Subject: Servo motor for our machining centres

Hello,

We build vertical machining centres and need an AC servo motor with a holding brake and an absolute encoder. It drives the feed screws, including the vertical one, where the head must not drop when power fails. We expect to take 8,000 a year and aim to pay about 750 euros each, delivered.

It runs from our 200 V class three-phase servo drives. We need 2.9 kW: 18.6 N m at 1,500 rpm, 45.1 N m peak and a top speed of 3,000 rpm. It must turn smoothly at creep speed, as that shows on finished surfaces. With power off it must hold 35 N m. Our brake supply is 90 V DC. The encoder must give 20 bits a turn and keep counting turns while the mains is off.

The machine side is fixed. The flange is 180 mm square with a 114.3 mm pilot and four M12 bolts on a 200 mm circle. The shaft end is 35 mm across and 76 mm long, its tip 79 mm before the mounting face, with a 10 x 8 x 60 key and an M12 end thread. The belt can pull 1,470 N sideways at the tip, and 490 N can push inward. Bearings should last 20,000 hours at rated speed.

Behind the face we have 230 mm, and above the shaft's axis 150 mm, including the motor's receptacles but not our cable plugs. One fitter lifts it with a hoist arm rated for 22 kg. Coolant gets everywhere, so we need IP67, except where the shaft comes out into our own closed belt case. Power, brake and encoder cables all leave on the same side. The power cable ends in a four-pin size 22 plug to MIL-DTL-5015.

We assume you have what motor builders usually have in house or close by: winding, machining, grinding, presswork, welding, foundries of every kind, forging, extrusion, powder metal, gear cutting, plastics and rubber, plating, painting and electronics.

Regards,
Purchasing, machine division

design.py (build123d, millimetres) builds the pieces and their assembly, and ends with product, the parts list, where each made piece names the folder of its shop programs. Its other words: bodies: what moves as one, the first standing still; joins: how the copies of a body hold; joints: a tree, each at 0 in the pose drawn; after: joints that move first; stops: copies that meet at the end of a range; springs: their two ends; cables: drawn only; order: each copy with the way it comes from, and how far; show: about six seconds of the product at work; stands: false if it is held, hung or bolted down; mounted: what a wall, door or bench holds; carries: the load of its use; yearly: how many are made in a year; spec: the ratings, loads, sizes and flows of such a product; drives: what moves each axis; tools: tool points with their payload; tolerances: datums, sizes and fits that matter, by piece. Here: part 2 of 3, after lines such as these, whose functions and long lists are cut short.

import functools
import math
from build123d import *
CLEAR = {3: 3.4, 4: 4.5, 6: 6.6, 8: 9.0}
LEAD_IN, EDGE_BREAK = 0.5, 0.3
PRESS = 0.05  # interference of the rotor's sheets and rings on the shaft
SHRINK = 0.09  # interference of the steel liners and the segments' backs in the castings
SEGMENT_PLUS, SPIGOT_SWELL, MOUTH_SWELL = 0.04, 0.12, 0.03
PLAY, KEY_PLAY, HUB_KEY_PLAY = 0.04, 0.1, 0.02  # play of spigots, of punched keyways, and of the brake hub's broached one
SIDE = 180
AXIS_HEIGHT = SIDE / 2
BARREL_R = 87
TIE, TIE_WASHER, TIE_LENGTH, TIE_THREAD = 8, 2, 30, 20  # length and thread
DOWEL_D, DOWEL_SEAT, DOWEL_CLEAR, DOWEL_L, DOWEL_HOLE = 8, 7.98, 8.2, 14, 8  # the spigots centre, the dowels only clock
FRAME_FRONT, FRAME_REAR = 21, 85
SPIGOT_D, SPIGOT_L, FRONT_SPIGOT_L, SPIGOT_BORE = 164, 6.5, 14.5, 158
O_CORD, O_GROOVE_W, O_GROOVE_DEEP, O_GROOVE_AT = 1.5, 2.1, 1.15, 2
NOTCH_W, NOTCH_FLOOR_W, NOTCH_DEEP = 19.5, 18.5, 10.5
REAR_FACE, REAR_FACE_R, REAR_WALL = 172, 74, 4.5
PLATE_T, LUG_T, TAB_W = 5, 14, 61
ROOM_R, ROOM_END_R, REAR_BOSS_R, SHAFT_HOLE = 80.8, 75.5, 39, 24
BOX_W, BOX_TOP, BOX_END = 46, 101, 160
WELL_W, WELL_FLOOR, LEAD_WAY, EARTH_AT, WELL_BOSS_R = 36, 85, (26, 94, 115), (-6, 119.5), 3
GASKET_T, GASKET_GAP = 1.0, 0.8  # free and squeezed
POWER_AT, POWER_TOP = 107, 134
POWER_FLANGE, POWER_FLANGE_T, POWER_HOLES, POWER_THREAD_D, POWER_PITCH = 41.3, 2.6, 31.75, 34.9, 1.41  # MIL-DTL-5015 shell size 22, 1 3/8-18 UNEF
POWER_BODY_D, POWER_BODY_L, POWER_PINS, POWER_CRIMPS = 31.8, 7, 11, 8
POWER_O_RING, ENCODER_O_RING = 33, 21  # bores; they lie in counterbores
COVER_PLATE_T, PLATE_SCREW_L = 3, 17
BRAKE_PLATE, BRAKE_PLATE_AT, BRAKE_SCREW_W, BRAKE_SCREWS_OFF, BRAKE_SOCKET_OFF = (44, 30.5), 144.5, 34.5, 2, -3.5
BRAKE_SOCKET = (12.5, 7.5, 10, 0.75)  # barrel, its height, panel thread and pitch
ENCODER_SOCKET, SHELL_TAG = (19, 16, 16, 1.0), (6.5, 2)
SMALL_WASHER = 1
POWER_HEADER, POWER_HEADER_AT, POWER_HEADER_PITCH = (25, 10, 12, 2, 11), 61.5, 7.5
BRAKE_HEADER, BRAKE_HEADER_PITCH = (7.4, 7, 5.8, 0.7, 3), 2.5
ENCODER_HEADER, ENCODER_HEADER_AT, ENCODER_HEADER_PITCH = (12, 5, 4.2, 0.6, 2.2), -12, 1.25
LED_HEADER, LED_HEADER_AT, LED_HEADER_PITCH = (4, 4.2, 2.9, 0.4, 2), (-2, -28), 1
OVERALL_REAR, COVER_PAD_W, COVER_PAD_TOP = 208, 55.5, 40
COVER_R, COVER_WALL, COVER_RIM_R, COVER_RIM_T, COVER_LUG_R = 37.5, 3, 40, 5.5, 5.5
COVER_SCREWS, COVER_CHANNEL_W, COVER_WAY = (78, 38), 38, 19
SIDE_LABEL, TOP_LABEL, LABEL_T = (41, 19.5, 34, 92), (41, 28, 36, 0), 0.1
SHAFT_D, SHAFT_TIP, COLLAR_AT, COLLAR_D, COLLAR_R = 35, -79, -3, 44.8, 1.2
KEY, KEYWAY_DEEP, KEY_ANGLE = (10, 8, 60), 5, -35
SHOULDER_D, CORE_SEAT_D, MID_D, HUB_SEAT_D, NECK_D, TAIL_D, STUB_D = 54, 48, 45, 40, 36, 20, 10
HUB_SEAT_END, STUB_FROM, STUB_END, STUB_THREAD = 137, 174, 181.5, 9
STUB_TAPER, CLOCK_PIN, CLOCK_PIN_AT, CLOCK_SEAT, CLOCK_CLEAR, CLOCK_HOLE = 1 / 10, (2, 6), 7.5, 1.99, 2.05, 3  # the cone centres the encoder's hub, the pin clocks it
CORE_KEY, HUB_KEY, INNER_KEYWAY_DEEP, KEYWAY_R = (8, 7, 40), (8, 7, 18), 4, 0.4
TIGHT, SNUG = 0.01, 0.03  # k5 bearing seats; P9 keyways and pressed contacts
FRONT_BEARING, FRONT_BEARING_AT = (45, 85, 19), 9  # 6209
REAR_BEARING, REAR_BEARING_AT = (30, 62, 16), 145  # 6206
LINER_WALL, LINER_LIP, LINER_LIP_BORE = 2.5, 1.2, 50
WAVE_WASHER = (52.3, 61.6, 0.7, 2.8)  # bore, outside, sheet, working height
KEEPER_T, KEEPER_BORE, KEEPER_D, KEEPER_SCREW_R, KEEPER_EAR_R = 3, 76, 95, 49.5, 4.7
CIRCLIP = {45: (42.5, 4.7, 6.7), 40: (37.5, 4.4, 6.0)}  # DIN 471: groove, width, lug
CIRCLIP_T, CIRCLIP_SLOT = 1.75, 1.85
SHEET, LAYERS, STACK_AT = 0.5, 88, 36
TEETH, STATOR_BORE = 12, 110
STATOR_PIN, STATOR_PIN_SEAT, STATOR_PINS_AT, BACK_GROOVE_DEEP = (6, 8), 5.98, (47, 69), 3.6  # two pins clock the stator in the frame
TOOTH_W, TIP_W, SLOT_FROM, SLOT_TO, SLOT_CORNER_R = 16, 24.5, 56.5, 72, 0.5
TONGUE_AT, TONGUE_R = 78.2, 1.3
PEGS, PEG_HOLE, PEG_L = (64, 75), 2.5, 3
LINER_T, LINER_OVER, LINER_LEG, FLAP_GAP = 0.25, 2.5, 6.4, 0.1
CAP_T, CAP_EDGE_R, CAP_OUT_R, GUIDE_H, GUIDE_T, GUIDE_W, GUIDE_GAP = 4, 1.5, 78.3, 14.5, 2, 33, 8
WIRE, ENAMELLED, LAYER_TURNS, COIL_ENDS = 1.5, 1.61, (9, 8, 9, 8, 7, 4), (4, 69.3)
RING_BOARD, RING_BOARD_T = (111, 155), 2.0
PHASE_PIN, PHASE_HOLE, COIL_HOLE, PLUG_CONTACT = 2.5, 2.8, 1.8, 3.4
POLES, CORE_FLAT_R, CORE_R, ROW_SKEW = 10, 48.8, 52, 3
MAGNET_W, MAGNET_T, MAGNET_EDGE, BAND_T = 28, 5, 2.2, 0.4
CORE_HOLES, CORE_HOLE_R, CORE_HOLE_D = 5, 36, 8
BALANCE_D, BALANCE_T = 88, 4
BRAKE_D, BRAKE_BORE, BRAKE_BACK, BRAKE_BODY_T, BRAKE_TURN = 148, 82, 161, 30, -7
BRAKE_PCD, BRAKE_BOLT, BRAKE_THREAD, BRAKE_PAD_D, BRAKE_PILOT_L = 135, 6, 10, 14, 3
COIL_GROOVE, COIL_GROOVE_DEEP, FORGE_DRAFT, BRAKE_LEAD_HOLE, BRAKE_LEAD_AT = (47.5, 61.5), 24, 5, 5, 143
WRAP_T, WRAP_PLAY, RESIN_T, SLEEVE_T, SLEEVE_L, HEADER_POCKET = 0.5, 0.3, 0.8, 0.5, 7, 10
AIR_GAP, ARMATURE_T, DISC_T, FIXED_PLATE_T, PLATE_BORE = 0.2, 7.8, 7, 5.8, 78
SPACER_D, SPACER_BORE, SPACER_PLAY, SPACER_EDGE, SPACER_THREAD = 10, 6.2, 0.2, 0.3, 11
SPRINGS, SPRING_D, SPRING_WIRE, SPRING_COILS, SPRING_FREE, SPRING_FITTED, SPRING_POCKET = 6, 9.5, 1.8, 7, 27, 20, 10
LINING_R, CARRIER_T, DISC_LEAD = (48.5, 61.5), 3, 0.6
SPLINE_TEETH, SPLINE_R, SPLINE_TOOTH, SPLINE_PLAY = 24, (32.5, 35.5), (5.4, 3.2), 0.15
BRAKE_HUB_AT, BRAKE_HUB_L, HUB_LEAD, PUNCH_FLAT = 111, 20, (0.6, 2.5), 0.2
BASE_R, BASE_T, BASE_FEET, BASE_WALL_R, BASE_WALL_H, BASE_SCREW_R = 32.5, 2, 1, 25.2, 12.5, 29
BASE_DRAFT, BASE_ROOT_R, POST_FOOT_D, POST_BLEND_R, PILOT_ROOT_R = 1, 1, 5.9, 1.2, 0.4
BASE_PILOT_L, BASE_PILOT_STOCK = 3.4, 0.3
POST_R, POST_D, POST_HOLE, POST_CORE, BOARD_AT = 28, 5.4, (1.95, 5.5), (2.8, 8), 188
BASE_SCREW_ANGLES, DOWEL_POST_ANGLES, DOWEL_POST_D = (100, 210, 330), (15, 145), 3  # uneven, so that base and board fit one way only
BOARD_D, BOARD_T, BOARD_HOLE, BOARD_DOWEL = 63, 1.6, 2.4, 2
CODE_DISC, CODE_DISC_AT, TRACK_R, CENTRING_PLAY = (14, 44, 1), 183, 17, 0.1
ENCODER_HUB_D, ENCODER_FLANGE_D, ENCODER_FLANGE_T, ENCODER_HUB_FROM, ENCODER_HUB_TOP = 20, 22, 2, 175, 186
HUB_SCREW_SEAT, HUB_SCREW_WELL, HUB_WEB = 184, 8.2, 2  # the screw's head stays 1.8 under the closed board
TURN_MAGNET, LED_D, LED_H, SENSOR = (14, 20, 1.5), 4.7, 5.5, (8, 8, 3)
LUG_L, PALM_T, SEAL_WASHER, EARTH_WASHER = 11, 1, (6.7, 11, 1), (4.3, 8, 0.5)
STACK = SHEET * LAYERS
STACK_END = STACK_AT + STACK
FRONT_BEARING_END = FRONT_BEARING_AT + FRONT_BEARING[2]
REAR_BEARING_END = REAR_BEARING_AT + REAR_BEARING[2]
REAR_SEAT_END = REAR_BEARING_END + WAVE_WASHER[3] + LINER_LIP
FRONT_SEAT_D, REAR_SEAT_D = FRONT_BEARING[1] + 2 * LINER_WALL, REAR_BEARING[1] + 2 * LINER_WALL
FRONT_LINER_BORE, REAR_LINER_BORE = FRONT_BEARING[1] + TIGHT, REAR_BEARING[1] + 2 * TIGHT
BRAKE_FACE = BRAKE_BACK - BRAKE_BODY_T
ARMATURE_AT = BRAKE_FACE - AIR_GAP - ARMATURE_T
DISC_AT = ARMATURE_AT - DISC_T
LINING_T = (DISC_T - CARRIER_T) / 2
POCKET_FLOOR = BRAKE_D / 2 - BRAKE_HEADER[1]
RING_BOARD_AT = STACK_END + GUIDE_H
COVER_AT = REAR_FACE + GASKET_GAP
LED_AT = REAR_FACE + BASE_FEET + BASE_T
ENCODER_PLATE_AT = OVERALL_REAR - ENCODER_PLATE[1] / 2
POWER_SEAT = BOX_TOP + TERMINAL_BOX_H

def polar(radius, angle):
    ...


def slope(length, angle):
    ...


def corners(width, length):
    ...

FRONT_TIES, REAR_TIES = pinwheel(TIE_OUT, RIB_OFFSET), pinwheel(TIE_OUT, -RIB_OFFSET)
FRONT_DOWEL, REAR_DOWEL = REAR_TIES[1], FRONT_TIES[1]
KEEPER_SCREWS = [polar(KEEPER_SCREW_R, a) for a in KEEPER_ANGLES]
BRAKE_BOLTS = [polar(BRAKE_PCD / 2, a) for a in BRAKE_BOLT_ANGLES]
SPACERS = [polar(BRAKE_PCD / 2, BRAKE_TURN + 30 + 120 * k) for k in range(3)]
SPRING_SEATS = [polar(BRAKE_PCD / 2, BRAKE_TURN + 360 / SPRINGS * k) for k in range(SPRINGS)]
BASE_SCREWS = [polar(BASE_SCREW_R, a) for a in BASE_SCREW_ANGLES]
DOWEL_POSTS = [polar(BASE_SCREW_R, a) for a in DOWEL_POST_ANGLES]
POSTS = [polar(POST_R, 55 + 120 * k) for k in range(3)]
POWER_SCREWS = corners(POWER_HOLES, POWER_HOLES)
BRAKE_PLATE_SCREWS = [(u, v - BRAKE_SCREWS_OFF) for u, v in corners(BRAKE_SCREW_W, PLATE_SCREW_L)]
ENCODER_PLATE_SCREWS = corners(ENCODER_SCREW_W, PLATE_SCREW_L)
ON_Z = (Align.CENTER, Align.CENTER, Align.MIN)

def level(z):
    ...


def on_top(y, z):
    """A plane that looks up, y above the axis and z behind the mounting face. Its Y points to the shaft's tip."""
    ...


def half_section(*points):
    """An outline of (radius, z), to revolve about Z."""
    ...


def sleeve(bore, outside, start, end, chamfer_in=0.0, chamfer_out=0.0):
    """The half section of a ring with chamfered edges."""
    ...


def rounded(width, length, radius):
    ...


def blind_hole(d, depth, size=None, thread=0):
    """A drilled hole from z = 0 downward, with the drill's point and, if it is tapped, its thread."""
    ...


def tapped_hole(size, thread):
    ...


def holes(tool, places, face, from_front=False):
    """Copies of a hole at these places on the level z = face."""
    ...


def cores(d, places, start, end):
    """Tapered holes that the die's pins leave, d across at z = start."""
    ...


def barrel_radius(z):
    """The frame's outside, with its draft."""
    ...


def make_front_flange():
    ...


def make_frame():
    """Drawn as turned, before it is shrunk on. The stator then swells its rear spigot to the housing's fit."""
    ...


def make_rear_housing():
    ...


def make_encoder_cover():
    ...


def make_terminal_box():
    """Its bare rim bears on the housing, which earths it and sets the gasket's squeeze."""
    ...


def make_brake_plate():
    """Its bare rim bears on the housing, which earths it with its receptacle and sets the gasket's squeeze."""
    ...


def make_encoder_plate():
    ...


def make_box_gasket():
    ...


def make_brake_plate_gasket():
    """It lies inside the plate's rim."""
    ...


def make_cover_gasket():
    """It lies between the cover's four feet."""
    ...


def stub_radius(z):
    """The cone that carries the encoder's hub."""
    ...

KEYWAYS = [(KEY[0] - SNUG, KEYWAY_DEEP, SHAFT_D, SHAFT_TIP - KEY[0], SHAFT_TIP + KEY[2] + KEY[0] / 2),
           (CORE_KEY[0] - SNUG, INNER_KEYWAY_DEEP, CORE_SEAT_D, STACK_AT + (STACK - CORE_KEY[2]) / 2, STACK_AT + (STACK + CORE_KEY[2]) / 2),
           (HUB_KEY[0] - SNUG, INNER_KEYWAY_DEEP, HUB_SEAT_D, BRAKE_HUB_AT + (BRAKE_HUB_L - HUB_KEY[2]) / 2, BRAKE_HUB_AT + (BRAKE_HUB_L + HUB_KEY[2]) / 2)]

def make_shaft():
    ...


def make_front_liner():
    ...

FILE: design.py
def rear_liner_bore():
    r, lip, deep = REAR_LINER_BORE / 2, LINER_LIP_BORE / 2, REAR_SEAT_END - REAR_BEARING_AT
    return [(r + LEAD_IN, 0), (r, LEAD_IN), (r, deep - LINER_LIP), (lip, deep - LINER_LIP), (lip, deep - LEAD_IN), (lip + LEAD_IN, deep)]


def make_rear_liner():
    """The bearing slides in it, and the wave washer bears on its lip."""
    with BuildPart() as liner:
        add(ring(LINER_LIP_BORE, REAR_SEAT_D + SHRINK, REAR_SEAT_END - REAR_BEARING_AT, 0, LEAD_IN))
        revolve(half_section((0, 0), *rear_liner_bore(), (0, REAR_SEAT_END - REAR_BEARING_AT)), Axis.Z, mode=Mode.SUBTRACT)
    return liner.part


def make_bearing_keeper():
    with BuildPart() as keeper:
        with BuildSketch() as blank:
            Circle(KEEPER_D / 2)
            with Locations(KEEPER_SCREWS):
                Circle(KEEPER_EAR_R + 0.7)
            fillet([v for v in blank.vertices() if abs(math.hypot(v.X, v.Y) - KEEPER_D / 2) < 0.01 and abs(v.Y) > 1], 4)
            Circle(KEEPER_BORE / 2, mode=Mode.SUBTRACT)
            with Locations(KEEPER_SCREWS):
                Circle(CLEAR[4] / 2, mode=Mode.SUBTRACT)
        extrude(amount=KEEPER_T)
    return keeper.part


# ---------------------------------------------------------------- stator

def make_stator_lamination():
    """One layer of a segment, its tooth along Y. The tongue on one side locates it in the next segment's groove."""
    half, outside, flank = 180 / TEETH, (SPIGOT_D + SHRINK) / 2, TOOTH_W / 2
    apex = Pos(0, -SEGMENT_PLUS / 2 / math.sin(math.radians(half)))  # where the two joint faces meet
    slot = [(flank, SLOT_TO), (flank, SLOT_FROM), (TIP_W / 2, SLOT_FROM), (TIP_W / 2, 0), (SIDE, 0), (SIDE, SLOT_TO)]
    with BuildPart() as lamination:
        with BuildSketch() as blank:
            Circle(outside)
            Circle(STATOR_BORE / 2, mode=Mode.SUBTRACT)
            with Locations(apex):
                Polygon((0, 0), polar(SIDE, 90 - half), polar(SIDE, 90 + half), align=None, mode=Mode.INTERSECT)
            for side in (1, -1):
                Polygon(*[(side * x, y) for x, y in slot][::side], align=None, mode=Mode.SUBTRACT)
            fillet([v for v in blank.vertices() if abs(abs(v.X) - flank) < 0.01], SLOT_CORNER_R)
            with Locations(apex * Pos(*polar(TONGUE_AT, 90 + half))):
                Circle(TONGUE_R)
            with Locations(apex * Pos(*polar(TONGUE_AT, 90 - half))):
                Circle(TONGUE_R + TIGHT, mode=Mode.SUBTRACT)
            with Locations([(0, y) for y in PEGS]):
                Circle(PEG_HOLE / 2, mode=Mode.SUBTRACT)
            with Locations((0, outside)):
                RectangleRounded(STATOR_PIN[0] + KEY_PLAY, 2 * BACK_GROOVE_DEEP, SLOT_CORNER_R, mode=Mode.SUBTRACT)
        extrude(amount=SHEET)
    return lamination.part


def make_tooth_insulator():
    """Sits on z = 0, on the end of a tooth. Its guides keep the end turns off the rotor and carry the connection board."""
    inner, near, far = STATOR_BORE / 2 + 0.2, SLOT_FROM - 0.1, SLOT_TO + 0.2
    with BuildPart() as cap:
        with BuildSketch(on_top(SLOT_FROM - 0.5, 0)) as saddle:
            Rectangle(TOOTH_W, CAP_T, align=(Align.CENTER, Align.MAX))
            fillet(saddle.vertices().group_by(Axis.Y)[0], CAP_EDGE_R)
        extrude(amount=SLOT_TO - SLOT_FROM + 1)
        with BuildSketch():
            Circle(CAP_OUT_R)
            with Locations((0, far)):
                Rectangle(GUIDE_W, SIDE, align=(Align.CENTER, Align.MIN), mode=Mode.INTERSECT)
        extrude(amount=GUIDE_T)
        with BuildSketch():
            with Locations((0, near)):
                Rectangle(TIP_W - 2, 6, align=(Align.CENTER, Align.MAX))
            Circle(inner, mode=Mode.SUBTRACT)
            with Locations([(side * (GUIDE_W + GUIDE_GAP) / 4, far) for side in (1, -1)]):
                Rectangle((GUIDE_W - GUIDE_GAP) / 2, GUIDE_T, align=(Align.CENTER, Align.MIN))
        extrude(amount=GUIDE_H, taper=0.6)
        with Locations([(0, y, -PEG_L) for y in PEGS]):
            Cone(PEG_HOLE / 2 - 0.2, PEG_HOLE / 2 - 0.08, PEG_L, align=ON_Z)
    return cap.part


def liner_corners():
    """The film's middle line: along the tooth's tip, flank and yoke, and back beside the middle of the slot. The flank's foot is the origin."""
    half, inset = 180 / TEETH, LINER_T / 2
    beside = TOOTH_W / 2 + (FLAP_GAP + inset) / math.cos(math.radians(half))
    flap = [(slope(y, half) - beside, y - SLOT_FROM) for y in (SLOT_TO - inset, SLOT_FROM - LINER_T)]
    return [(LINER_LEG, inset), (inset, inset), (inset, SLOT_TO - SLOT_FROM - inset), *flap]


def make_slot_liner():
    """Creased film that wraps one side of a coil. Its flap is held open for winding, and then parts the coil from its neighbour. z = 0 is its middle."""
    with BuildPart() as liner:
        with BuildSketch():
            with BuildLine():
                FilletPolyline(*liner_corners(), radius=SLOT_CORNER_R - LINER_T / 2)
            trace(line_width=LINER_T)
        extrude(amount=STACK / 2 + LINER_OVER, both=True)
    return liner.part


def make_coil():
    """Six layers on one tooth, each in the grooves of the last and the outer ones near the yoke, with both ends at the rear. z = 0 is the stack's middle."""
    width, length = TOOTH_W + 2 * LINER_T, STACK + 2 * CAP_T
    with BuildPart() as coil:
        for k, turns in enumerate(LAYER_TURNS):
            build, top = ENAMELLED * (1 + k * math.cos(math.radians(30))), SLOT_TO - LINER_T - k % 2 * ENAMELLED / 2
            add(on_top(top - turns * ENAMELLED, 0).location * coil_layer(width, length, build, turns * ENAMELLED))
        with Locations([(side * COIL_ENDS[0], COIL_ENDS[1], length / 2 + WIRE) for side in (1, -1)]):
            Cylinder(WIRE / 2, GUIDE_H - CAP_T + RING_BOARD_T - 0.5, align=ON_Z)
    return coil.part


def coil_layer(width, length, build, high):
    with BuildPart() as layer:
        extrude(rounded(width + 2 * build, length + 2 * build, CAP_EDGE_R + build), high)
        fillet(layer.edges().filter_by(Plane.XY), WIRE / 2)
        extrude(rounded(width, length, CAP_EDGE_R), high, mode=Mode.SUBTRACT)
        chamfer(layer.faces().sort_by(Axis.Z)[0].inner_wires().edges() + layer.faces().sort_by(Axis.Z)[-1].inner_wires().edges(), LINER_T)
    return layer.part


def coil_end(tooth, side):
    """Where a coil's start (side -1) or finish (side 1) meets the connection board."""
    return polar(math.hypot(*COIL_ENDS), 90 + 360 / TEETH * tooth - side * math.degrees(math.atan2(*COIL_ENDS)))


PHASE_PLACES = [(k * POWER_HEADER_PITCH, POWER_HEADER_AT) for k in (-1, 0, 1)]


def make_connection_board():
    with BuildPart() as board:
        with BuildSketch():
            Circle(RING_BOARD[1] / 2)
            Circle(RING_BOARD[0] / 2, mode=Mode.SUBTRACT)
            with Locations([coil_end(k, side) for k in range(TEETH) for side in (1, -1)]):
                Circle(COIL_HOLE / 2, mode=Mode.SUBTRACT)
            with Locations(PHASE_PLACES):
                Circle(PHASE_HOLE / 2, mode=Mode.SUBTRACT)
        extrude(amount=RING_BOARD_T)
    return board.part


# ---------------------------------------------------------------- rotor

def keyed_bore(d, key, play, stock=0.0):
    """A bore with its DIN 6885 keyway, toward Y."""
    with BuildSketch() as bore:
        Circle(d / 2 - stock)
        Rectangle(key[0] + play - 2 * stock, d / 2 + key[1] - INNER_KEYWAY_DEEP + 0.3 - stock, align=(Align.CENTER, Align.MIN))
        fillet(bore.vertices().group_by(Axis.Y)[-1], KEYWAY_R)
    return bore.sketch


def make_rotor_lamination():
    """The magnets' flats lie half the skew off the keyway, so the second row is the same sheet turned over."""
    with BuildPart() as lamination:
        with BuildSketch():
            Circle(CORE_R)
            with PolarLocations(CORE_FLAT_R, POLES, 90 + ROW_SKEW / 2):
                Rectangle(MAGNET_T, MAGNET_W + 0.3, align=(Align.MIN, Align.CENTER), mode=Mode.SUBTRACT)
            with PolarLocations(CORE_HOLE_R, CORE_HOLES, 270):
                Circle(CORE_HOLE_D / 2, mode=Mode.SUBTRACT)
            add(keyed_bore(CORE_SEAT_D - PRESS, CORE_KEY, KEY_PLAY), mode=Mode.SUBTRACT)
        extrude(amount=SHEET)
    return lamination.part


def make_magnet():
    with BuildPart() as magnet:
        with BuildSketch():
            with BuildLine():
                Polyline((-MAGNET_W / 2, MAGNET_EDGE), (-MAGNET_W / 2, 0), (MAGNET_W / 2, 0), (MAGNET_W / 2, MAGNET_EDGE))
                ThreePointArc((MAGNET_W / 2, MAGNET_EDGE), (0, MAGNET_T), (-MAGNET_W / 2, MAGNET_EDGE))
            make_face()
        extrude(amount=STACK / 2)
    return magnet.part


def make_magnet_band():
    return ring(2 * (CORE_FLAT_R + MAGNET_T), 2 * (CORE_FLAT_R + MAGNET_T + BAND_T), STACK)


def make_balance_ring():
    return ring(CORE_SEAT_D - PRESS, BALANCE_D, BALANCE_T, LEAD_IN, LEAD_IN)


# ---------------------------------------------------------------- brake

def coil_groove_outline(inset=0.0, start=0.0, floor=0.0, radius=3.0):
    """The groove in the magnet body's face, which lies on z = 0; or what lies in it, this far off its sides, its mouth and its floor."""
    (a, b), deep = COIL_GROOVE, COIL_GROOVE_DEEP - floor
    with BuildSketch(Plane.XZ) as groove:
        Polygon(*[(r + way * (inset + slope(z, FORGE_DRAFT)), z) for r, way, z in ((a, 1, start), (b, -1, start), (b, -1, deep), (a, 1, deep))], align=None)
        fillet(groove.vertices().group_by(Axis.Y)[-1], radius)
    return groove.sketch


def lead_way():
    """The hole from the rim to the coil, and the pocket in which the header sits."""
    with BuildPart() as way:
        for d, floor in ((BRAKE_LEAD_HOLE, sum(COIL_GROOVE) / 2), (HEADER_POCKET, POCKET_FLOOR)):
            with Locations(on_top(floor, BRAKE_LEAD_AT - BRAKE_FACE)):
                Cylinder(d / 2, BRAKE_D / 4, align=ON_Z)
    return way.part


def make_brake_body():
    with BuildPart() as body:
        revolve(sleeve(BRAKE_BORE, BRAKE_D, 0, BRAKE_BODY_T, LEAD_IN, LEAD_IN), Axis.Z)
        revolve(coil_groove_outline(), Axis.Z, mode=Mode.SUBTRACT)
        with Locations(SPRING_SEATS):
            Cylinder(SPRING_POCKET / 2, SPRING_FITTED - AIR_GAP, align=ON_Z, mode=Mode.SUBTRACT)
        add(holes(tapped_hole(BRAKE_BOLT, SPACER_THREAD), SPACERS, 0, from_front=True), mode=Mode.SUBTRACT)
        add(holes(tapped_hole(BRAKE_BOLT, BRAKE_THREAD), BRAKE_BOLTS, BRAKE_BODY_T), mode=Mode.SUBTRACT)
        add(lead_way(), mode=Mode.SUBTRACT)
    return body.part


def make_brake_coil():
    """3100 turns of 0.23 mm self-bonding wire, wound and baked on a split mandrel: 440 ohms, 0.21 A at 90 V."""
    with BuildPart() as coil:
        revolve(coil_groove_outline(WRAP_PLAY + WRAP_T, 2 * RESIN_T + WRAP_T, WRAP_T), Axis.Z)
    return coil.part


def wrapped_coil_outline():
    return coil_groove_outline(WRAP_PLAY, 2 * RESIN_T, radius=3 + WRAP_T)


def make_brake_coil_wrap():
    """Half-lapped tape all round the coil. It lies on the groove's floor, and insulates the coil from the earthed body."""
    with BuildPart() as wrap:
        revolve(wrapped_coil_outline(), Axis.Z)
        add([make_brake_coil(), lead_way()], mode=Mode.SUBTRACT)
    return wrap.part


def make_brake_potting():
    with BuildPart() as resin:
        revolve(coil_groove_outline(0, RESIN_T), Axis.Z)
        revolve(wrapped_coil_outline(), Axis.Z, mode=Mode.SUBTRACT)
        add(lead_way(), mode=Mode.SUBTRACT)
    return resin.part


def make_lead_sleeve():
    """It lines the hole from the coil to the header."""
    return ring(BRAKE_LEAD_HOLE - PLAY - 2 * SLEEVE_T, BRAKE_LEAD_HOLE - PLAY, SLEEVE_L)


def make_armature():
    """Its three notches slide on the spacers, which take the torque."""
    with BuildPart() as armature:
        with BuildSketch() as blank:
            Circle(BRAKE_D / 2 - 0.5)
            with PolarLocations(BRAKE_PCD / 2 + SPACER_D / 2, len(SPACERS), BRAKE_TURN + 30):
                SlotCenterToCenter(SPACER_D, SPACER_D + SPACER_PLAY, mode=Mode.SUBTRACT)
            fillet([v for v in blank.vertices() if math.hypot(v.X, v.Y) > BRAKE_D / 2 - 0.6 and abs(v.Y) > 1], 2)
            Circle(PLATE_BORE / 2, mode=Mode.SUBTRACT)
        extrude(amount=ARMATURE_T)
    return armature.part


def make_fixed_plate():
    with BuildPart() as plate:
        with BuildSketch():
            Circle(BRAKE_D / 2 - 0.5)
            Circle(PLATE_BORE / 2, mode=Mode.SUBTRACT)
            with Locations(SPACERS):
                Circle(CLEAR[BRAKE_BOLT] / 2, mode=Mode.SUBTRACT)
        extrude(amount=FIXED_PLATE_T)
    return plate.part


def make_brake_spacer():
    with BuildPart() as spacer:
        add(ring(SPACER_BORE, SPACER_D, BRAKE_FACE - DISC_AT))
        chamfer(spacer.edges().group_by(Axis.Z)[0].sort_by(SortBy.LENGTH)[-1], SPACER_EDGE)
    return spacer.part


def make_brake_spring():
    return ring(SPRING_D - 2 * SPRING_WIRE, SPRING_D, SPRING_FITTED)


def spline_outline(play=0.0):
    (root, tip), (wide, narrow) = SPLINE_R, SPLINE_TOOTH
    flank = [(root + play, -wide / 2 - play / 2), (tip + play, -narrow / 2 - play / 2), (tip + play, narrow / 2 + play / 2), (root + play, wide / 2 + play / 2)]
    with BuildSketch() as spline:
        Polygon(*[polar(r, 360 / SPLINE_TEETH * k + math.degrees(across / r)) for k in range(SPLINE_TEETH) for r, across in flank], align=None)
    return spline.sketch


def friction_disc_blank():
    with BuildPart() as blank:
        with BuildSketch():
            Circle(LINING_R[1])
            add(spline_outline(SPLINE_PLAY), mode=Mode.SUBTRACT)
        extrude(amount=CARRIER_T)
    return blank.part


def make_friction_disc():
    """The steel carrier of the two linings. Its spline passes over the rear bearing, and is chamfered where the hub enters."""
    tips = SPLINE_R[0] + SPLINE_PLAY
    with BuildPart() as disc:
        add(friction_disc_blank())
        Cone(tips + DISC_LEAD, tips - DISC_LEAD, 2 * DISC_LEAD, align=ON_Z, mode=Mode.SUBTRACT)
    return disc.part


def make_brake_lining():
    return ring(2 * LINING_R[0], 2 * LINING_R[1], LINING_T)


def brake_hub_blank(stock):
    """As sintered, with stock in bore and keyway, and a lead-in at its front."""
    lead, mouth = HUB_LEAD[0], HUB_SEAT_D / 2 + PUNCH_FLAT
    with BuildPart() as blank:
        extrude(spline_outline(), BRAKE_HUB_L)
        extrude(keyed_bore(HUB_SEAT_D, HUB_KEY, HUB_KEY_PLAY, stock), BRAKE_HUB_L, mode=Mode.SUBTRACT)
        revolve(half_section((0, 0), (mouth + lead, 0), (mouth, lead), (0, lead)), Axis.Z, mode=Mode.SUBTRACT)
    return blank.part


def make_brake_hub():
    """The teeth are chamfered at the rear, where they enter the disc."""
    lead, tip = HUB_LEAD[1], SPLINE_R[1]
    with BuildPart() as hub:
        add(brake_hub_blank(0))
        revolve(half_section((tip - lead, BRAKE_HUB_L), (tip + 1, BRAKE_HUB_L - lead - 1), (tip + 1, BRAKE_HUB_L)), Axis.Z, mode=Mode.SUBTRACT)
    return hub.part


# ---------------------------------------------------------------- encoder

def base_pilot_outline():
    """(radius, z) of the pilot as it is turned, from its end to the moulded collar."""
    r = (SHAFT_HOLE - PLAY) / 2
    return [(r - 2 * BASE_PILOT_STOCK, -BASE_PILOT_L - BASE_PILOT_STOCK), (r, BASE_PILOT_STOCK - BASE_PILOT_L), (r, -BASE_FEET / 2), (r + 2 * BASE_PILOT_STOCK, -BASE_FEET / 2)]


@functools.cache
def encoder_base_moulding():
    """Resin, on three small feet, so that little of the winding's heat gets in. The floor's underside is z = 0."""
    post_top, wall = BOARD_AT - REAR_FACE - BASE_FEET, BASE_T - 0.2
    pilot = (SHAFT_HOLE - PLAY) / 2
    post, lean = POST_FOOT_D / 2, slope(BASE_WALL_H - BASE_T, BASE_DRAFT)
    with BuildPart() as base:
        revolve(half_section((0, 0), (BASE_R, 0), (BASE_R - 0.05, BASE_T), (0, BASE_T)), Axis.Z)
        # The wall round the code disc, blended into the board's three posts
        with BuildSketch(level(BASE_T)) as outline:
            Circle(BASE_WALL_R)
            with Locations(POSTS):
                Circle(post)
            fillet([v for v in outline.vertices() if any(abs(math.dist((v.X, v.Y), p) - post) < 0.01 for p in POSTS) and math.hypot(v.X, v.Y) < POST_R], POST_BLEND_R)
        extrude(amount=BASE_WALL_H - BASE_T, taper=BASE_DRAFT)
        revolve(half_section((0, BASE_T), (BASE_WALL_R - wall, BASE_T), (BASE_WALL_R - wall + lean, BASE_WALL_H), (0, BASE_WALL_H)), Axis.Z, mode=Mode.SUBTRACT)
        with Locations([(x, y, BASE_WALL_H) for x, y in POSTS]):
            Cone(post - lean, POST_D / 2, post_top - BASE_WALL_H, align=ON_Z)
        # Two dowel posts locate the board, and with it the sensor over the track
        with Locations([(x, y, BASE_T) for x, y in DOWEL_POSTS]):
            Cone(DOWEL_POST_D / 2 + 0.2, DOWEL_POST_D / 2, post_top - BASE_T, align=ON_Z)
        with Locations([(x, y, post_top) for x, y in DOWEL_POSTS]):
            Cylinder((BOARD_DOWEL - PLAY) / 2, BOARD_T + LEAD_IN, align=ON_Z)
        chamfer(base.edges().group_by(Axis.Z)[-1], 0.4)
        # The LED's socket
        with Locations((0, -TRACK_R, BASE_T)):
            Cone(LED_D / 2 + 1.5, LED_D / 2 + 1.4, 3, align=ON_Z)
        # All that stands on the floor is blended into it
        fillet(base.edges().filter_by_position(Axis.Z, BASE_T - 0.01, BASE_T + 0.01).sort_by(SortBy.LENGTH)[:-1], BASE_ROOT_R)
        # Pilot, feet and holes
        revolve(half_section((0, 0), (pilot + BASE_PILOT_STOCK + 0.05, 0), (pilot + BASE_PILOT_STOCK, -BASE_PILOT_L), (0, -BASE_PILOT_L)), Axis.Z)
        fillet(base.edges().filter_by_position(Axis.Z, -0.01, 0.01).sort_by(SortBy.LENGTH)[0], PILOT_ROOT_R)
        revolve(half_section((0, -BASE_PILOT_L), (pilot - 1.4, -BASE_PILOT_L), (pilot - 1.45, 0), (pilot - 1.4, BASE_T), (0, BASE_T)), Axis.Z, mode=Mode.SUBTRACT)
        with Locations([(x, y, -BASE_FEET) for x, y in BASE_SCREWS]):
            Cone(3, 3.1, BASE_FEET, align=ON_Z)
            Cone(CLEAR[3] / 2, CLEAR[3] / 2 + 0.05, BASE_FEET + BASE_T, align=ON_Z, mode=Mode.SUBTRACT)
        add(cores(POST_HOLE[0], POSTS, post_top, post_top - POST_HOLE[1]) + cores(POST_CORE[0], POSTS, 0, POST_CORE[1]), mode=Mode.SUBTRACT)
        # The LED's seat, and the way for its leads
        with Locations((0, -TRACK_R, BASE_T)):
            Cone(LED_D / 2 + 0.1, LED_D / 2 + 0.15, 3, align=ON_Z, mode=Mode.SUBTRACT)
        with BuildSketch(level(BASE_T)):
            with Locations((0, -TRACK_R)):
                Rectangle(3, BASE_R - TRACK_R, align=(Align.CENTER, Align.MAX))
        extrude(amount=BASE_WALL_H, taper=-1, mode=Mode.SUBTRACT)
    return base.part


def make_encoder_base():
    """Its pilot, which centres the sensor, is turned to size."""
    outline = base_pilot_outline()
    with BuildPart() as base:
        add(encoder_base_moulding())
        revolve(half_section(*outline, (outline[-1][0], outline[0][1])), Axis.Z, mode=Mode.SUBTRACT)
    return base.part


def encoder_hub_outline():
    """(radius, z), from the open end of the cone round the outside and back. The web stays clear of the shaft's end, so that the screw draws the cone tight."""
    disc, top, seat = (z - ENCODER_HUB_FROM for z in (CODE_DISC_AT, ENCODER_HUB_TOP, HUB_SCREW_SEAT))
    pilot, mouth, floor = (CODE_DISC[0] - CENTRING_PLAY) / 2, stub_radius(ENCODER_HUB_FROM + 0.3), seat - HUB_WEB
    return [(mouth + 0.3, 0), (ENCODER_HUB_D / 2, 0), (ENCODER_HUB_D / 2, disc - ENCODER_FLANGE_T), (ENCODER_FLANGE_D / 2, disc - ENCODER_FLANGE_T), (ENCODER_FLANGE_D / 2, disc),
            (pilot, disc), (pilot, top - 0.3), (pilot - 0.3, top), (HUB_SCREW_WELL / 2, top), (HUB_SCREW_WELL / 2, seat), (CLEAR[4] / 2, seat), (CLEAR[4] / 2, floor),
            (stub_radius(ENCODER_HUB_FROM + floor), floor), (mouth, 0.3)]


def make_encoder_hub():
    with BuildPart() as hub:
        revolve(half_section(*encoder_hub_outline()), Axis.Z)
        add(holes(blind_hole(CLOCK_CLEAR, CLOCK_HOLE), [(0, CLOCK_PIN_AT)], 0, from_front=True), mode=Mode.SUBTRACT)
    return hub.part


def make_encoder_board():
    """It has no hole in its middle, and so keeps the leads from all that turns."""
    with BuildPart() as board:
        with BuildSketch():
            Circle(BOARD_D / 2)
            with Locations(POSTS):
                Circle(BOARD_HOLE / 2, mode=Mode.SUBTRACT)
            with Locations(DOWEL_POSTS):
                Circle(BOARD_DOWEL / 2, mode=Mode.SUBTRACT)
        extrude(amount=BOARD_T)
    return board.part


# ---------------------------------------------------------------- bought parts

def screw(d, length, head_d, head_h, crown_r, drive, drive_deep):
    """The head bears on z = 0 and the shank points to -Z."""
    with BuildPart() as bolt:
        revolve(half_section((0, -length), (0.42 * d, -length), (d / 2, 0.08 * d - length), (d / 2, 0), (head_d / 2, 0), (head_d / 2, head_h), (0, head_h)), Axis.Z)
        fillet(bolt.edges().filter_by(GeomType.CIRCLE).sort_by(Axis.Z)[-1], crown_r)
        extrude(level(head_h) * drive, -drive_deep, mode=Mode.SUBTRACT)
    return bolt.part

def cap_screw(d, length):
    head_d, key = {4: (7, 3), 6: (10, 5), 8: (13, 6)}[d]  # ISO 4762
    return screw(d, length, head_d, d, d / 10, RegularPolygon(key / 2, 6, major_radius=False), 0.55 * d)


def button_screw(d, length):
    head_d, head_h, key = {4: (7.6, 2.2, 2.5), 6: (10.5, 3.3, 4)}[d]  # ISO 7380
    return screw(d, length, head_d, head_h, 0.85 * head_h, RegularPolygon(key / 2, 6, major_radius=False), 0.6 * head_h)


def pan_screw(d, length):
    head_d, head_h = {2.2: (4.2, 1.8), 3: (5.6, 2.4), 4: (8, 3.1)}[d]  # ISO 7045
    return screw(d, length, head_d, head_h, 0.55 * head_h, Rectangle(d, d / 4) + Rectangle(d / 4, d), 0.6 * head_h)


def ring(bore, outside, thickness, chamfer_in=0.0, chamfer_out=0.0):
    with BuildPart() as part:
        revolve(sleeve(bore, outside, 0, thickness, chamfer_in, chamfer_out), Axis.Z)
    return part.part


def lock_washer(bore, outside, thickness):
    with BuildPart() as washer:
        add(ring(bore, outside, thickness))
        with Locations(Location((outside / 2, 0, thickness / 2), (30, 0, 0))):
            Box(outside / 2, thickness / 6, 4 * thickness, mode=Mode.SUBTRACT)
    return washer.part


def make_output_key():
    width, height, length = KEY
    with BuildPart() as key:
        Box(width, length, height, align=ON_Z)
        chamfer(key.edges().filter_by(Axis.Y), 0.4)
    return key.part


def make_power_shell():
    """Box receptacle to MIL-DTL-5015, shell size 22. Its flange bears on z = 0."""
    top, crest, root = POWER_TOP - POWER_SEAT, POWER_THREAD_D / 2, POWER_THREAD_D / 2 - 0.8
    # The thread is drawn as rings
    thread = [p for k in range(11) for p in ((root, top - 2 - POWER_PITCH * k), (crest, top - 2 - POWER_PITCH * (k + 0.4)), (crest, top - 2 - POWER_PITCH * (k + 0.6)))]
    with BuildPart() as shell:
        with BuildSketch():
            RectangleRounded(POWER_FLANGE, POWER_FLANGE, 1.5)
            with Locations(POWER_SCREWS):
                Circle(CLEAR[3] / 2, mode=Mode.SUBTRACT)
        extrude(amount=POWER_FLANGE_T)
        revolve(half_section((0, top), (root - 0.3, top), (root, top - 0.3), *thread, (root, top - 2 - 11 * POWER_PITCH), (root, 0), (POWER_BODY_D / 2, 0), (POWER_BODY_D / 2, -POWER_BODY_L), (0, -POWER_BODY_L)), Axis.Z)
        Cylinder(POWER_BODY_D / 2 - 1.5, 4 * top, mode=Mode.SUBTRACT)
        with Locations((0, POWER_BODY_D / 2 - 2, top - 7)):
            Box(2.4, 2, 12)  # the plug's key
    return shell.part


def panel_socket(barrel, high, thread, pitch, pins, tag=None):
    """A round receptacle that screws into a plate, whose top face is z = 0."""
    with BuildPart() as socket:
        revolve(half_section((0, -COVER_PLATE_T - 1), (thread / 2, -COVER_PLATE_T - 1), (thread / 2, 0), (barrel / 2, 0), (barrel / 2, high - 0.3), (barrel / 2 - 0.3, high),
                             (barrel / 2 - 1.3, high), (barrel / 2 - 1.3, 1), (0, 1)), Axis.Z)
        with Locations([(x, y, -COVER_PLATE_T - 4) for x, y in pins]):
            Cylinder(0.5, COVER_PLATE_T + 2 + high, align=ON_Z)
        if tag:
            with Locations((*tag, -COVER_PLATE_T - 4)):
                Cylinder(0.5, 3, align=ON_Z)  # the shell's earth tag
        with Locations((0, barrel / 2 - 1.5, high / 2)):
            Box(1.4, 1.2, high - 2)  # the plug's key
    return socket.part


def label(length, height, start, angle):
    """Blank polyester film that lies on the frame's barrel."""
    near, far = barrel_radius(start), barrel_radius(start + length)
    span = math.degrees(height / BARREL_R)
    with BuildPart() as film:
        revolve(Rot(0, 0, 90 + angle - span / 2) * half_section((near, start), (near + LABEL_T, start), (far + LABEL_T, start + length), (far, start + length)), Axis.Z, span)
    return film.part


def ball_track(bore, outside, width, play):
    with BuildSketch(Plane.XZ) as track:
        with Locations(((bore + outside) / 4, width / 2)):
            Circle(0.15 * (outside - bore) + play)
    return track.sketch


def bearing_inner(bore, outside, width):
    with BuildPart() as inner:
        revolve(sleeve(bore, bore + 0.31 * (outside - bore), 0, width, 1, 0.3), Axis.Z)
        revolve(ball_track(bore, outside, width, 0.02), Axis.Z, mode=Mode.SUBTRACT)
    return inner.part


def bearing_outer(bore, outside, width):
    """The outer ring with both seals. The balls are one ring."""
    lip, race = bore + 0.31 * (outside - bore) + 0.2, outside - 0.3 * (outside - bore)
    with BuildPart() as outer:
        revolve(sleeve(race, outside, 0, width, 0, 1), Axis.Z)
        revolve(ball_track(bore, outside, width, 0), Axis.Z)
        for start in (0.6, width - 1.8):
            revolve(sleeve(lip, race, start, start + 1.2), Axis.Z)
    return outer.part


def circlip(shaft):
    groove, width, lug = CIRCLIP[shaft]
    inner, gap = groove / 2, shaft / 8
    with BuildPart() as clip:
        with BuildSketch():
            with Locations((0, 0.2 * width)):
                Circle(inner + 0.8 * width)
            Rectangle(gap + 10, inner + lug, align=(Align.CENTER, Align.MAX))
            Circle(inner + lug, mode=Mode.INTERSECT)
            Circle(inner, mode=Mode.SUBTRACT)
            Rectangle(gap, shaft, align=(Align.CENTER, Align.MAX), mode=Mode.SUBTRACT)
            with Locations([(side * (gap + 5) / 2, 3 - inner - lug) for side in (1, -1)]):
                Circle(1.25, mode=Mode.SUBTRACT)
        extrude(amount=CIRCLIP_T)
    return clip.part


def round_ended_key(width, height, length):
    with BuildPart() as key:
        with BuildSketch():
            SlotOverall(length, width, rotation=90)
        extrude(amount=height)
        chamfer(key.edges().group_by(Axis.Z)[-1], 0.4)
    return key.part


def make_wave_washer():
    bore, outside, sheet, high = WAVE_WASHER
    rims = [Edge.make_spline([(*polar(d / 2, a), (high - sheet) / 2 * (1 + math.cos(math.radians(3 * a)))) for a in range(0, 360, 10)], periodic=True) for d in (bore, outside)]
    with BuildPart() as washer:
        extrude(Face.make_surface_from_curves(*rims), amount=sheet, dir=(0, 0, 1))
    return washer.part


def o_ring(bore):
    with BuildPart() as seal:
        Torus((bore + O_CORD) / 2, O_CORD / 2)
    return seal.part


def dowel_pin(d, length):
    with BuildPart() as pin:
        Cylinder((d + TIGHT) / 2, length)
        chamfer(pin.edges().filter_by(GeomType.CIRCLE), d / 10)
    return pin.part


def make_earth_washer():
    bore, outside, sheet = EARTH_WASHER
    with BuildPart() as washer:
        with BuildSketch():
            Circle(outside / 2)
            Circle(bore / 2, mode=Mode.SUBTRACT)
            with PolarLocations(outside / 2, 11):
                Rectangle(2, 0.4, mode=Mode.SUBTRACT)
        extrude(amount=sheet)
    return washer.part


def make_power_insert():
    with BuildPart() as insert:
        with Locations((0, 0, -POWER_BODY_L)):
            Cylinder((POWER_BODY_D + SNUG) / 2 - 1.5, POWER_BODY_L + 7, align=ON_Z)
        with Locations(corners(POWER_PINS, POWER_PINS)):
            Hole(1.8 - SNUG / 2)
    return insert.part


def make_power_contact():
    """A size 8 pin with its crimp barrel."""
    top = POWER_TOP - POWER_SEAT - 2
    with BuildPart() as pin:
        revolve(half_section((0, -POWER_CRIMPS), (2.6, -POWER_CRIMPS), (2.6, -POWER_BODY_L), (1.8, -POWER_BODY_L), (1.8, top - 1), (0.9, top), (0, top)), Axis.Z)
    return pin.part


def make_earth_lug():
    """Its palm lies on z = 0 and its barrel points along Y."""
    with BuildPart() as lug:
        with BuildSketch():
            Circle(4)
            Rectangle(5, LUG_L - 2, align=(Align.CENTER, Align.MIN))
            Circle(2.15, mode=Mode.SUBTRACT)
        extrude(amount=PALM_T)
        with Locations(Location((0, LUG_L, 2.6), (90, 0, 0))):
            Cylinder(2.6, 6, align=ON_Z)
    return lug.part


def make_led():
    with BuildPart() as led:
        Cylinder(LED_D / 2, LED_H, align=ON_Z)
        fillet(led.edges().sort_by(Axis.Z)[-1], 1.5)
        Box(2.6, LED_D, 0.8, align=(Align.CENTER, Align.MAX, Align.MIN))
    return led.part


def make_photo_sensor():
    with BuildPart() as sensor:
        Box(*SENSOR, align=ON_Z)
        with Locations((0, 0, SENSOR[2])):
            Box(SENSOR[0] - 3, SENSOR[1] - 2, 0.4, mode=Mode.SUBTRACT)  # the grating's window
    return sensor.part


def plug_nose(size, tight=0.0):
    """The part of a plug that enters its header along Y, with the rib that keys it."""
    width, depth, height, wall, _ = size
    with BuildPart() as nose:
        with Locations((0, -depth / 2, wall)):
            Box(width - 2 * wall + tight, 0.7 * depth, height - 3 * wall, align=(Align.CENTER, Align.MIN, Align.MIN))
            Box(width / 6, 0.7 * depth, height - 2 * wall, align=(Align.CENTER, Align.MIN, Align.MIN))
    return nose.part


def header(size):
    """It stands on z = 0, with its mouth toward -Y."""
    with BuildPart() as socket:
        Box(*size[:3], align=ON_Z)
        add(plug_nose(size), mode=Mode.SUBTRACT)
    return socket.part


def plug(size):
    width, depth, height, wall, tail = size
    with BuildPart() as housing:
        add(plug_nose(size, SNUG))
        with Locations((0, -depth / 2, wall)):
            Box(width - 2 * wall + SNUG, tail, height - 2 * wall, align=(Align.CENTER, Align.MAX, Align.MIN))
    return housing.part


POWER_POLES = [Pos(x, 0) for x, _ in PHASE_PLACES]


def make_power_header():
    with BuildPart() as socket:
        add(header(POWER_HEADER))
        with Locations(POWER_POLES):
            Cylinder((PHASE_PIN - SNUG) / 2, POWER_HEADER[3], align=ON_Z, mode=Mode.SUBTRACT)
    return socket.part


def make_power_header_pin():
    with BuildPart() as pin:
        with Locations((0, 0, -RING_BOARD_T)):
            Cylinder(PHASE_PIN / 2, RING_BOARD_T + (POWER_HEADER[2] + PLUG_CONTACT) / 2, align=ON_Z)
    return pin.part


def make_power_plug():
    """A way for each contact, and a slot for each of the header's pins."""
    with BuildPart() as housing:
        add(plug(POWER_HEADER))
        with Locations(POWER_POLES):
            with Locations((0, 0, POWER_HEADER[2] / 2)):
                Box(PLUG_CONTACT - SNUG, SIDE, PLUG_CONTACT - SNUG, mode=Mode.SUBTRACT)
            with Locations((0, -PHASE_HOLE / 2)):
                Box(PHASE_HOLE, SIDE, POWER_HEADER[2] / 2, align=(Align.CENTER, Align.MIN, Align.MIN), mode=Mode.SUBTRACT)
    return housing.part


def make_power_plug_contact():
    """A fork that grips the header's pin, with the lead crimped in its tail."""
    _, depth, height, _, tail = POWER_HEADER
    with BuildPart() as fork:
        with BuildSketch(level((height - PLUG_CONTACT) / 2)):
            with Locations((0, PHASE_PIN / 2)):
                Rectangle(PLUG_CONTACT, PHASE_PIN / 2 + depth / 2 + tail, align=(Align.CENTER, Align.MAX))
                Rectangle(PHASE_PIN - SNUG, 2 * PHASE_PIN, mode=Mode.SUBTRACT)
        extrude(amount=PLUG_CONTACT)
    return fork.part


# ---------------------------------------------------------------- the motor

MOTOR = Plane((0, 0, AXIS_HEIGHT), x_dir=(0, 1, 0), z_dir=(1, 0, 0)).location
ROTOR = MOTOR * Rot(0, 0, KEY_ANGLE)
TOOTH = [MOTOR * Rot(0, 0, 360 / TEETH * k) * Pos(0, 0, STACK_AT + STACK / 2) for k in range(TEETH)]
TURN_OVER = Rot(0, 180, 0)
PLATE_TOP, ENCODER_PLATE_TOP = BOX_TOP + GASKET_GAP + COVER_PLATE_T, COVER_PAD_TOP + COVER_PLATE_T
BRAKE_SOCKET_AT = BRAKE_PLATE_AT + BRAKE_SOCKET_OFF
BRAKE_PINS = [(1.6, 0), (-1.6, 0)]
ENCODER_PINS = [(3 * (k - (n - 1) / 2), y) for n, y in ((3, 3), (4, 0), (3, -3)) for k in range(n)]
SQUEEZE = (GASKET_T - GASKET_GAP) / 2
O_RING_AT = O_GROOVE_AT + O_GROOVE_W / 2


def at(z, x=0, y=0, frame=MOTOR):
    return frame * Pos(x, y, z)


def up(y, z, u=0, v=0, frame=MOTOR):
    return frame * on_top(y, z).location * Pos(u, v)


def key_place(keyway):
    _, deep, d, start, end = keyway
    return up(d / 2 - deep, (start + end) / 2, frame=ROTOR)


SMALL_SCREW_SEATS = ([up(POWER_SEAT + POWER_FLANGE_T, POWER_AT, *p) for p in POWER_SCREWS] + [up(PLATE_TOP, BRAKE_PLATE_AT, *p) for p in BRAKE_PLATE_SCREWS]
                     + [up(ENCODER_PLATE_TOP, ENCODER_PLATE_AT, *p) for p in ENCODER_PLATE_SCREWS])
TIE_SEATS = [at(NOTCH_DEEP, *p) * TURN_OVER for p in FRONT_TIES] + [at(FRAME_REAR + LUG_T, *p) for p in REAR_TIES]
ROWS_OF_MAGNETS = [at(STACK_AT + STACK / 2, frame=ROTOR) * TURN_OVER, at(STACK_AT + STACK / 2, frame=ROTOR)]
# The power and brake headers look up, each under its well
POWER_HEADER_SEAT = at(RING_BOARD_AT + RING_BOARD_T, 0, POWER_HEADER_AT) * Rot(0, 0, 180)
BRAKE_HEADER_SEAT = at(BRAKE_LEAD_AT - BRAKE_HEADER[2] / 2, 0, POCKET_FLOOR + BRAKE_HEADER[1] / 2) * Rot(0, 0, 180)
ENCODER_HEADER_SEAT = at(BOARD_AT + BOARD_T, 0, ENCODER_HEADER_AT)
LED_HEADER_SEAT = at(BOARD_AT, *LED_HEADER_AT) * TURN_OVER * Rot(0, 0, -90)
EARTH_SEAT = up(WELL_FLOOR, EARTH_AT[1], EARTH_AT[0]) * Rot(0, 0, -90)

if __name__ == "__main__":
    stator_sheet, rotor_sheet, insulator, liner, coil, magnet = make_stator_lamination(), make_rotor_lamination(), make_tooth_insulator(), make_slot_liner(), make_coil(), make_magnet()
    balance_ring, spacer, spring, lining, contact = make_balance_ring(), make_brake_spacer(), make_brake_spring(), make_brake_lining(), make_power_contact()
    header_pin, plug_contact = make_power_header_pin(), make_power_plug_contact()
    spigot_ring, dowel, stator_pin = o_ring(SPIGOT_D - PLAY - 2 * O_GROOVE_DEEP), dowel_pin(DOWEL_D, DOWEL_L), dowel_pin(*STATOR_PIN)
    tie_screw, brake_bolt, spacer_screw, keeper_screw, cover_screw = cap_screw(TIE, TIE_LENGTH), cap_screw(BRAKE_BOLT, 20), button_screw(BRAKE_BOLT, 30), button_screw(4, 12), cap_screw(4, 12)
    power_screw, plate_screw, base_screw, board_screw = pan_screw(3, 20), pan_screw(3, 10), pan_screw(3, 8), pan_screw(2.2, 6.5)
    tie_washer, small_washer, seal_washer = lock_washer(8.1, 12.7, TIE_WASHER), lock_washer(3.1, 5.6, SMALL_WASHER), ring(*SEAL_WASHER)
    assembly = Compound(children=[
        MOTOR * make_front_flange(),  # Front flange-1
        MOTOR * make_frame(),  # Frame-1
        MOTOR * make_rear_housing(),  # Rear housing-1
        at(COVER_AT) * make_encoder_cover(),  # Encoder cover-1
        up(BOX_TOP, POWER_AT) * make_terminal_box(),  # Terminal box-1
        up(BOX_TOP + GASKET_GAP, BRAKE_PLATE_AT) * make_brake_plate(),  # Brake plate-1
        up(COVER_PAD_TOP, ENCODER_PLATE_AT) * make_encoder_plate(),  # Encoder plate-1
        up(BOX_TOP - SQUEEZE, POWER_AT) * make_box_gasket(),  # Box gasket-1
        up(BOX_TOP - SQUEEZE, BRAKE_PLATE_AT) * make_brake_plate_gasket(),  # Brake plate gasket-1
        at(REAR_FACE - SQUEEZE) * make_cover_gasket(),  # Cover gasket-1
        *[at(z + O_RING_AT) * spigot_ring for z in (FRAME_FRONT, FRAME_REAR)],  # O-ring
        up(POWER_SEAT - O_GROOVE_DEEP / 2, POWER_AT) * o_ring(POWER_O_RING),  # Power O-ring-1
        up(COVER_PAD_TOP - O_GROOVE_DEEP / 2, ENCODER_PLATE_AT) * o_ring(ENCODER_O_RING),  # Encoder O-ring-1
        *[up(STATOR_PIN[1] / 2 - barrel_radius(z), z) * stator_pin for z in STATOR_PINS_AT],  # Stator pin
        *[at(z, *p) * dowel for z, p in ((FRAME_FRONT + DOWEL_HOLE - DOWEL_L / 2 - 0.5, FRONT_DOWEL), (FRAME_REAR - DOWEL_HOLE + DOWEL_L / 2 + 0.5, REAR_DOWEL))],  # Dowel
        MOTOR * label(*SIDE_LABEL),  # Warning label-1
        MOTOR * label(*TOP_LABEL),  # Rating label-1
        ROTOR * make_shaft(),  # Shaft-1
        up(SHAFT_D / 2 - KEYWAY_DEEP, SHAFT_TIP + KEY[2] / 2, frame=ROTOR) * make_output_key(),  # Output key-1
        key_place(KEYWAYS[1]) * round_ended_key(*CORE_KEY),  # Core key-1
        key_place(KEYWAYS[2]) * round_ended_key(*HUB_KEY),  # Hub key-1
        *[row * Pos(0, 0, SHEET * k) * rotor_sheet for row, order in zip(ROWS_OF_MAGNETS, (-1, 1)) for k in range(LAYERS // 2)[::order]],  # Rotor lamination
        *[row * Rot(0, 0, ROW_SKEW / 2 + 360 / POLES * k) * Pos(0, CORE_FLAT_R) * magnet for row in ROWS_OF_MAGNETS for k in range(POLES)],  # Magnet
        at(STACK_AT, frame=ROTOR) * make_magnet_band(),  # Magnet band-1
        *[at(z, frame=ROTOR) * balance_ring for z in (STACK_AT - BALANCE_T, STACK_END)],  # Balance ring
        at(FRONT_BEARING_AT) * make_front_liner(),  # Front liner-1
        at(FRONT_BEARING_AT) * bearing_outer(*FRONT_BEARING),  # Front bearing outer ring-1
        at(FRONT_BEARING_AT) * bearing_inner(*FRONT_BEARING),  # Front bearing inner ring-1
        at(FRONT_BEARING_END) * make_bearing_keeper(),  # Bearing keeper-1
        at(FRONT_BEARING_AT - CIRCLIP_T, frame=ROTOR) * circlip(FRONT_BEARING[0]),  # Bearing circlip-1
        at(REAR_BEARING_AT) * make_rear_liner(),  # Rear liner-1
        at(REAR_BEARING_AT) * bearing_outer(*REAR_BEARING),  # Rear bearing outer ring-1
        at(REAR_BEARING_AT) * bearing_inner(*REAR_BEARING),  # Rear bearing inner ring-1
        at(REAR_BEARING_END) * make_wave_washer(),  # Wave washer-1
        *[tooth * Pos(0, 0, SHEET * k - STACK / 2) * stator_sheet for tooth in TOOTH for k in range(LAYERS)],  # Stator lamination
        *[tooth * turn * Pos(TOOTH_W / 2, SLOT_FROM) * liner for tooth in TOOTH for turn in (TURN_OVER, Pos())],  # Slot liner
        *[tooth * turn * Pos(0, 0, STACK / 2) * insulator for tooth in TOOTH for turn in (TURN_OVER, Pos())],  # Tooth insulator
        *[tooth * coil for tooth in TOOTH],  # Coil
        at(RING_BOARD_AT) * make_connection_board(),  # Connection board-1
        POWER_HEADER_SEAT * make_power_header(),  # Power header-1
        *[POWER_HEADER_SEAT * pole * header_pin for pole in POWER_POLES],  # Power header pin
        POWER_HEADER_SEAT * make_power_plug(),  # Power plug-1
        *[POWER_HEADER_SEAT * pole * plug_contact for pole in POWER_POLES],  # Power plug contact
        at(BRAKE_FACE) * make_brake_body(),  # Brake body-1
        at(BRAKE_FACE) * make_brake_coil(),  # Brake coil-1
        at(BRAKE_FACE) * make_brake_coil_wrap(),  # Brake coil wrap-1
        at(BRAKE_FACE) * make_brake_potting(),  # Brake potting-1
        up(POCKET_FLOOR - SLEEVE_L, BRAKE_LEAD_AT) * make_lead_sleeve(),  # Lead sleeve-1
        BRAKE_HEADER_SEAT * header(BRAKE_HEADER),  # Brake header-1
        BRAKE_HEADER_SEAT * plug(BRAKE_HEADER),  # Brake plug-1
        *[at(BRAKE_FACE - AIR_GAP, *p) * spring for p in SPRING_SEATS],  # Brake spring
        at(ARMATURE_AT) * make_armature(),  # Armature-1
        at(DISC_AT + LINING_T, frame=ROTOR) * make_friction_disc(),  # Friction disc-1
        *[at(z, frame=ROTOR) * lining for z in (DISC_AT, ARMATURE_AT - LINING_T)],  # Brake lining
        *[at(DISC_AT, *p) * spacer for p in SPACERS],  # Brake spacer
        at(DISC_AT - FIXED_PLATE_T) * make_fixed_plate(),  # Fixed plate-1
        at(BRAKE_HUB_AT, frame=ROTOR) * make_brake_hub(),  # Brake hub-1
        at(BRAKE_HUB_AT + BRAKE_HUB_L, frame=ROTOR) * circlip(HUB_SEAT_D),  # Hub circlip-1
        at(REAR_FACE + BASE_FEET) * make_encoder_base(),  # Encoder base-1
        at(LED_AT, 0, -TRACK_R) * make_led(),  # Encoder LED-1
        at(STUB_FROM - CLOCK_HOLE + CLOCK_PIN[1] / 2, 0, CLOCK_PIN_AT, ROTOR) * dowel_pin(*CLOCK_PIN),  # Clocking pin-1
        at(ENCODER_HUB_FROM, frame=ROTOR) * make_encoder_hub(),  # Encoder hub-1
        at(CODE_DISC_AT, frame=ROTOR) * ring(*CODE_DISC),  # Code disc-1
        at(CODE_DISC_AT + CODE_DISC[2], frame=ROTOR) * ring(*TURN_MAGNET),  # Turn magnet-1
        at(BOARD_AT) * make_encoder_board(),  # Encoder board-1
        at(BOARD_AT, 0, -TRACK_R) * TURN_OVER * make_photo_sensor(),  # Photo sensor-1
        ENCODER_HEADER_SEAT * header(ENCODER_HEADER),  # Encoder header-1
        ENCODER_HEADER_SEAT * plug(ENCODER_HEADER),  # Encoder plug-1
        LED_HEADER_SEAT * header(LED_HEADER),  # LED header-1
        LED_HEADER_SEAT * plug(LED_HEADER),  # LED plug-1
        up(POWER_SEAT, POWER_AT) * make_power_shell(),  # Power receptacle shell-1
        up(POWER_SEAT, POWER_AT) * make_power_insert(),  # Power receptacle insert-1
        *[up(POWER_SEAT, POWER_AT, *p) * contact for p in corners(POWER_PINS, POWER_PINS)],  # Power receptacle contact
        up(PLATE_TOP, BRAKE_SOCKET_AT) * panel_socket(*BRAKE_SOCKET, BRAKE_PINS),  # Brake receptacle-1
        up(ENCODER_PLATE_TOP, ENCODER_PLATE_AT) * panel_socket(*ENCODER_SOCKET, ENCODER_PINS, SHELL_TAG),  # Encoder receptacle-1
        EARTH_SEAT * make_earth_lug(),  # Earth lug-1
        EARTH_SEAT * Pos(0, 0, PALM_T) * make_earth_washer(),  # Earth washer-1
        EARTH_SEAT * Pos(0, 0, PALM_T + EARTH_WASHER[2]) * pan_screw(4, 6),  # Earth screw-1
        *[seat * tie_washer for seat in TIE_SEATS],  # Tie washer
        *[seat * Pos(0, 0, TIE_WASHER) * tie_screw for seat in TIE_SEATS],  # Tie screw
        *[at(FRONT_BEARING_END + KEEPER_T, *p) * keeper_screw for p in KEEPER_SCREWS],  # Keeper screw
        *[at(DISC_AT - FIXED_PLATE_T, *p) * TURN_OVER * spacer_screw for p in SPACERS],  # Spacer screw
        *[at(REAR_FACE, *p) * seal_washer for p in BRAKE_BOLTS],  # Sealing washer
        *[at(REAR_FACE + SEAL_WASHER[2], *p) * brake_bolt for p in BRAKE_BOLTS],  # Brake bolt
        *[at(REAR_FACE + BASE_FEET + BASE_T, *p) * base_screw for p in BASE_SCREWS],  # Base screw
        at(HUB_SCREW_SEAT, frame=ROTOR) * button_screw(4, 10),  # Hub screw-1
        *[at(BOARD_AT + BOARD_T, *p) * board_screw for p in POSTS],  # Board screw
        *[at(COVER_AT + COVER_RIM_T, *p) * cover_screw for p in corners(*COVER_SCREWS)],  # Cover screw
        *[seat * small_washer for seat in SMALL_SCREW_SEATS],  # Small washer
        *[seat * Pos(0, 0, SMALL_WASHER) * power_screw for seat in SMALL_SCREW_SEATS[:4]],  # Power screw
        *[seat * Pos(0, 0, SMALL_WASHER) * plate_screw for seat in SMALL_SCREW_SEATS[4:]],  # Plate screw
    ])


def copies(piece, last, first=1):
    return [f"{piece}-{k}" for k in range(first, last + 1)]


def point(x, y, z):
    """A place in the motor's own axes, as the product has it."""
    return [z, x, y + AXIS_HEIGHT]


def wire(d, finish, *stations):
    """A lead through (place, direction) pairs in the motor's own axes."""
    return {"d": d, "finish": finish, "through": [["stator", point(*place), [way[2], way[0], way[1]]] for place, way in stations]}
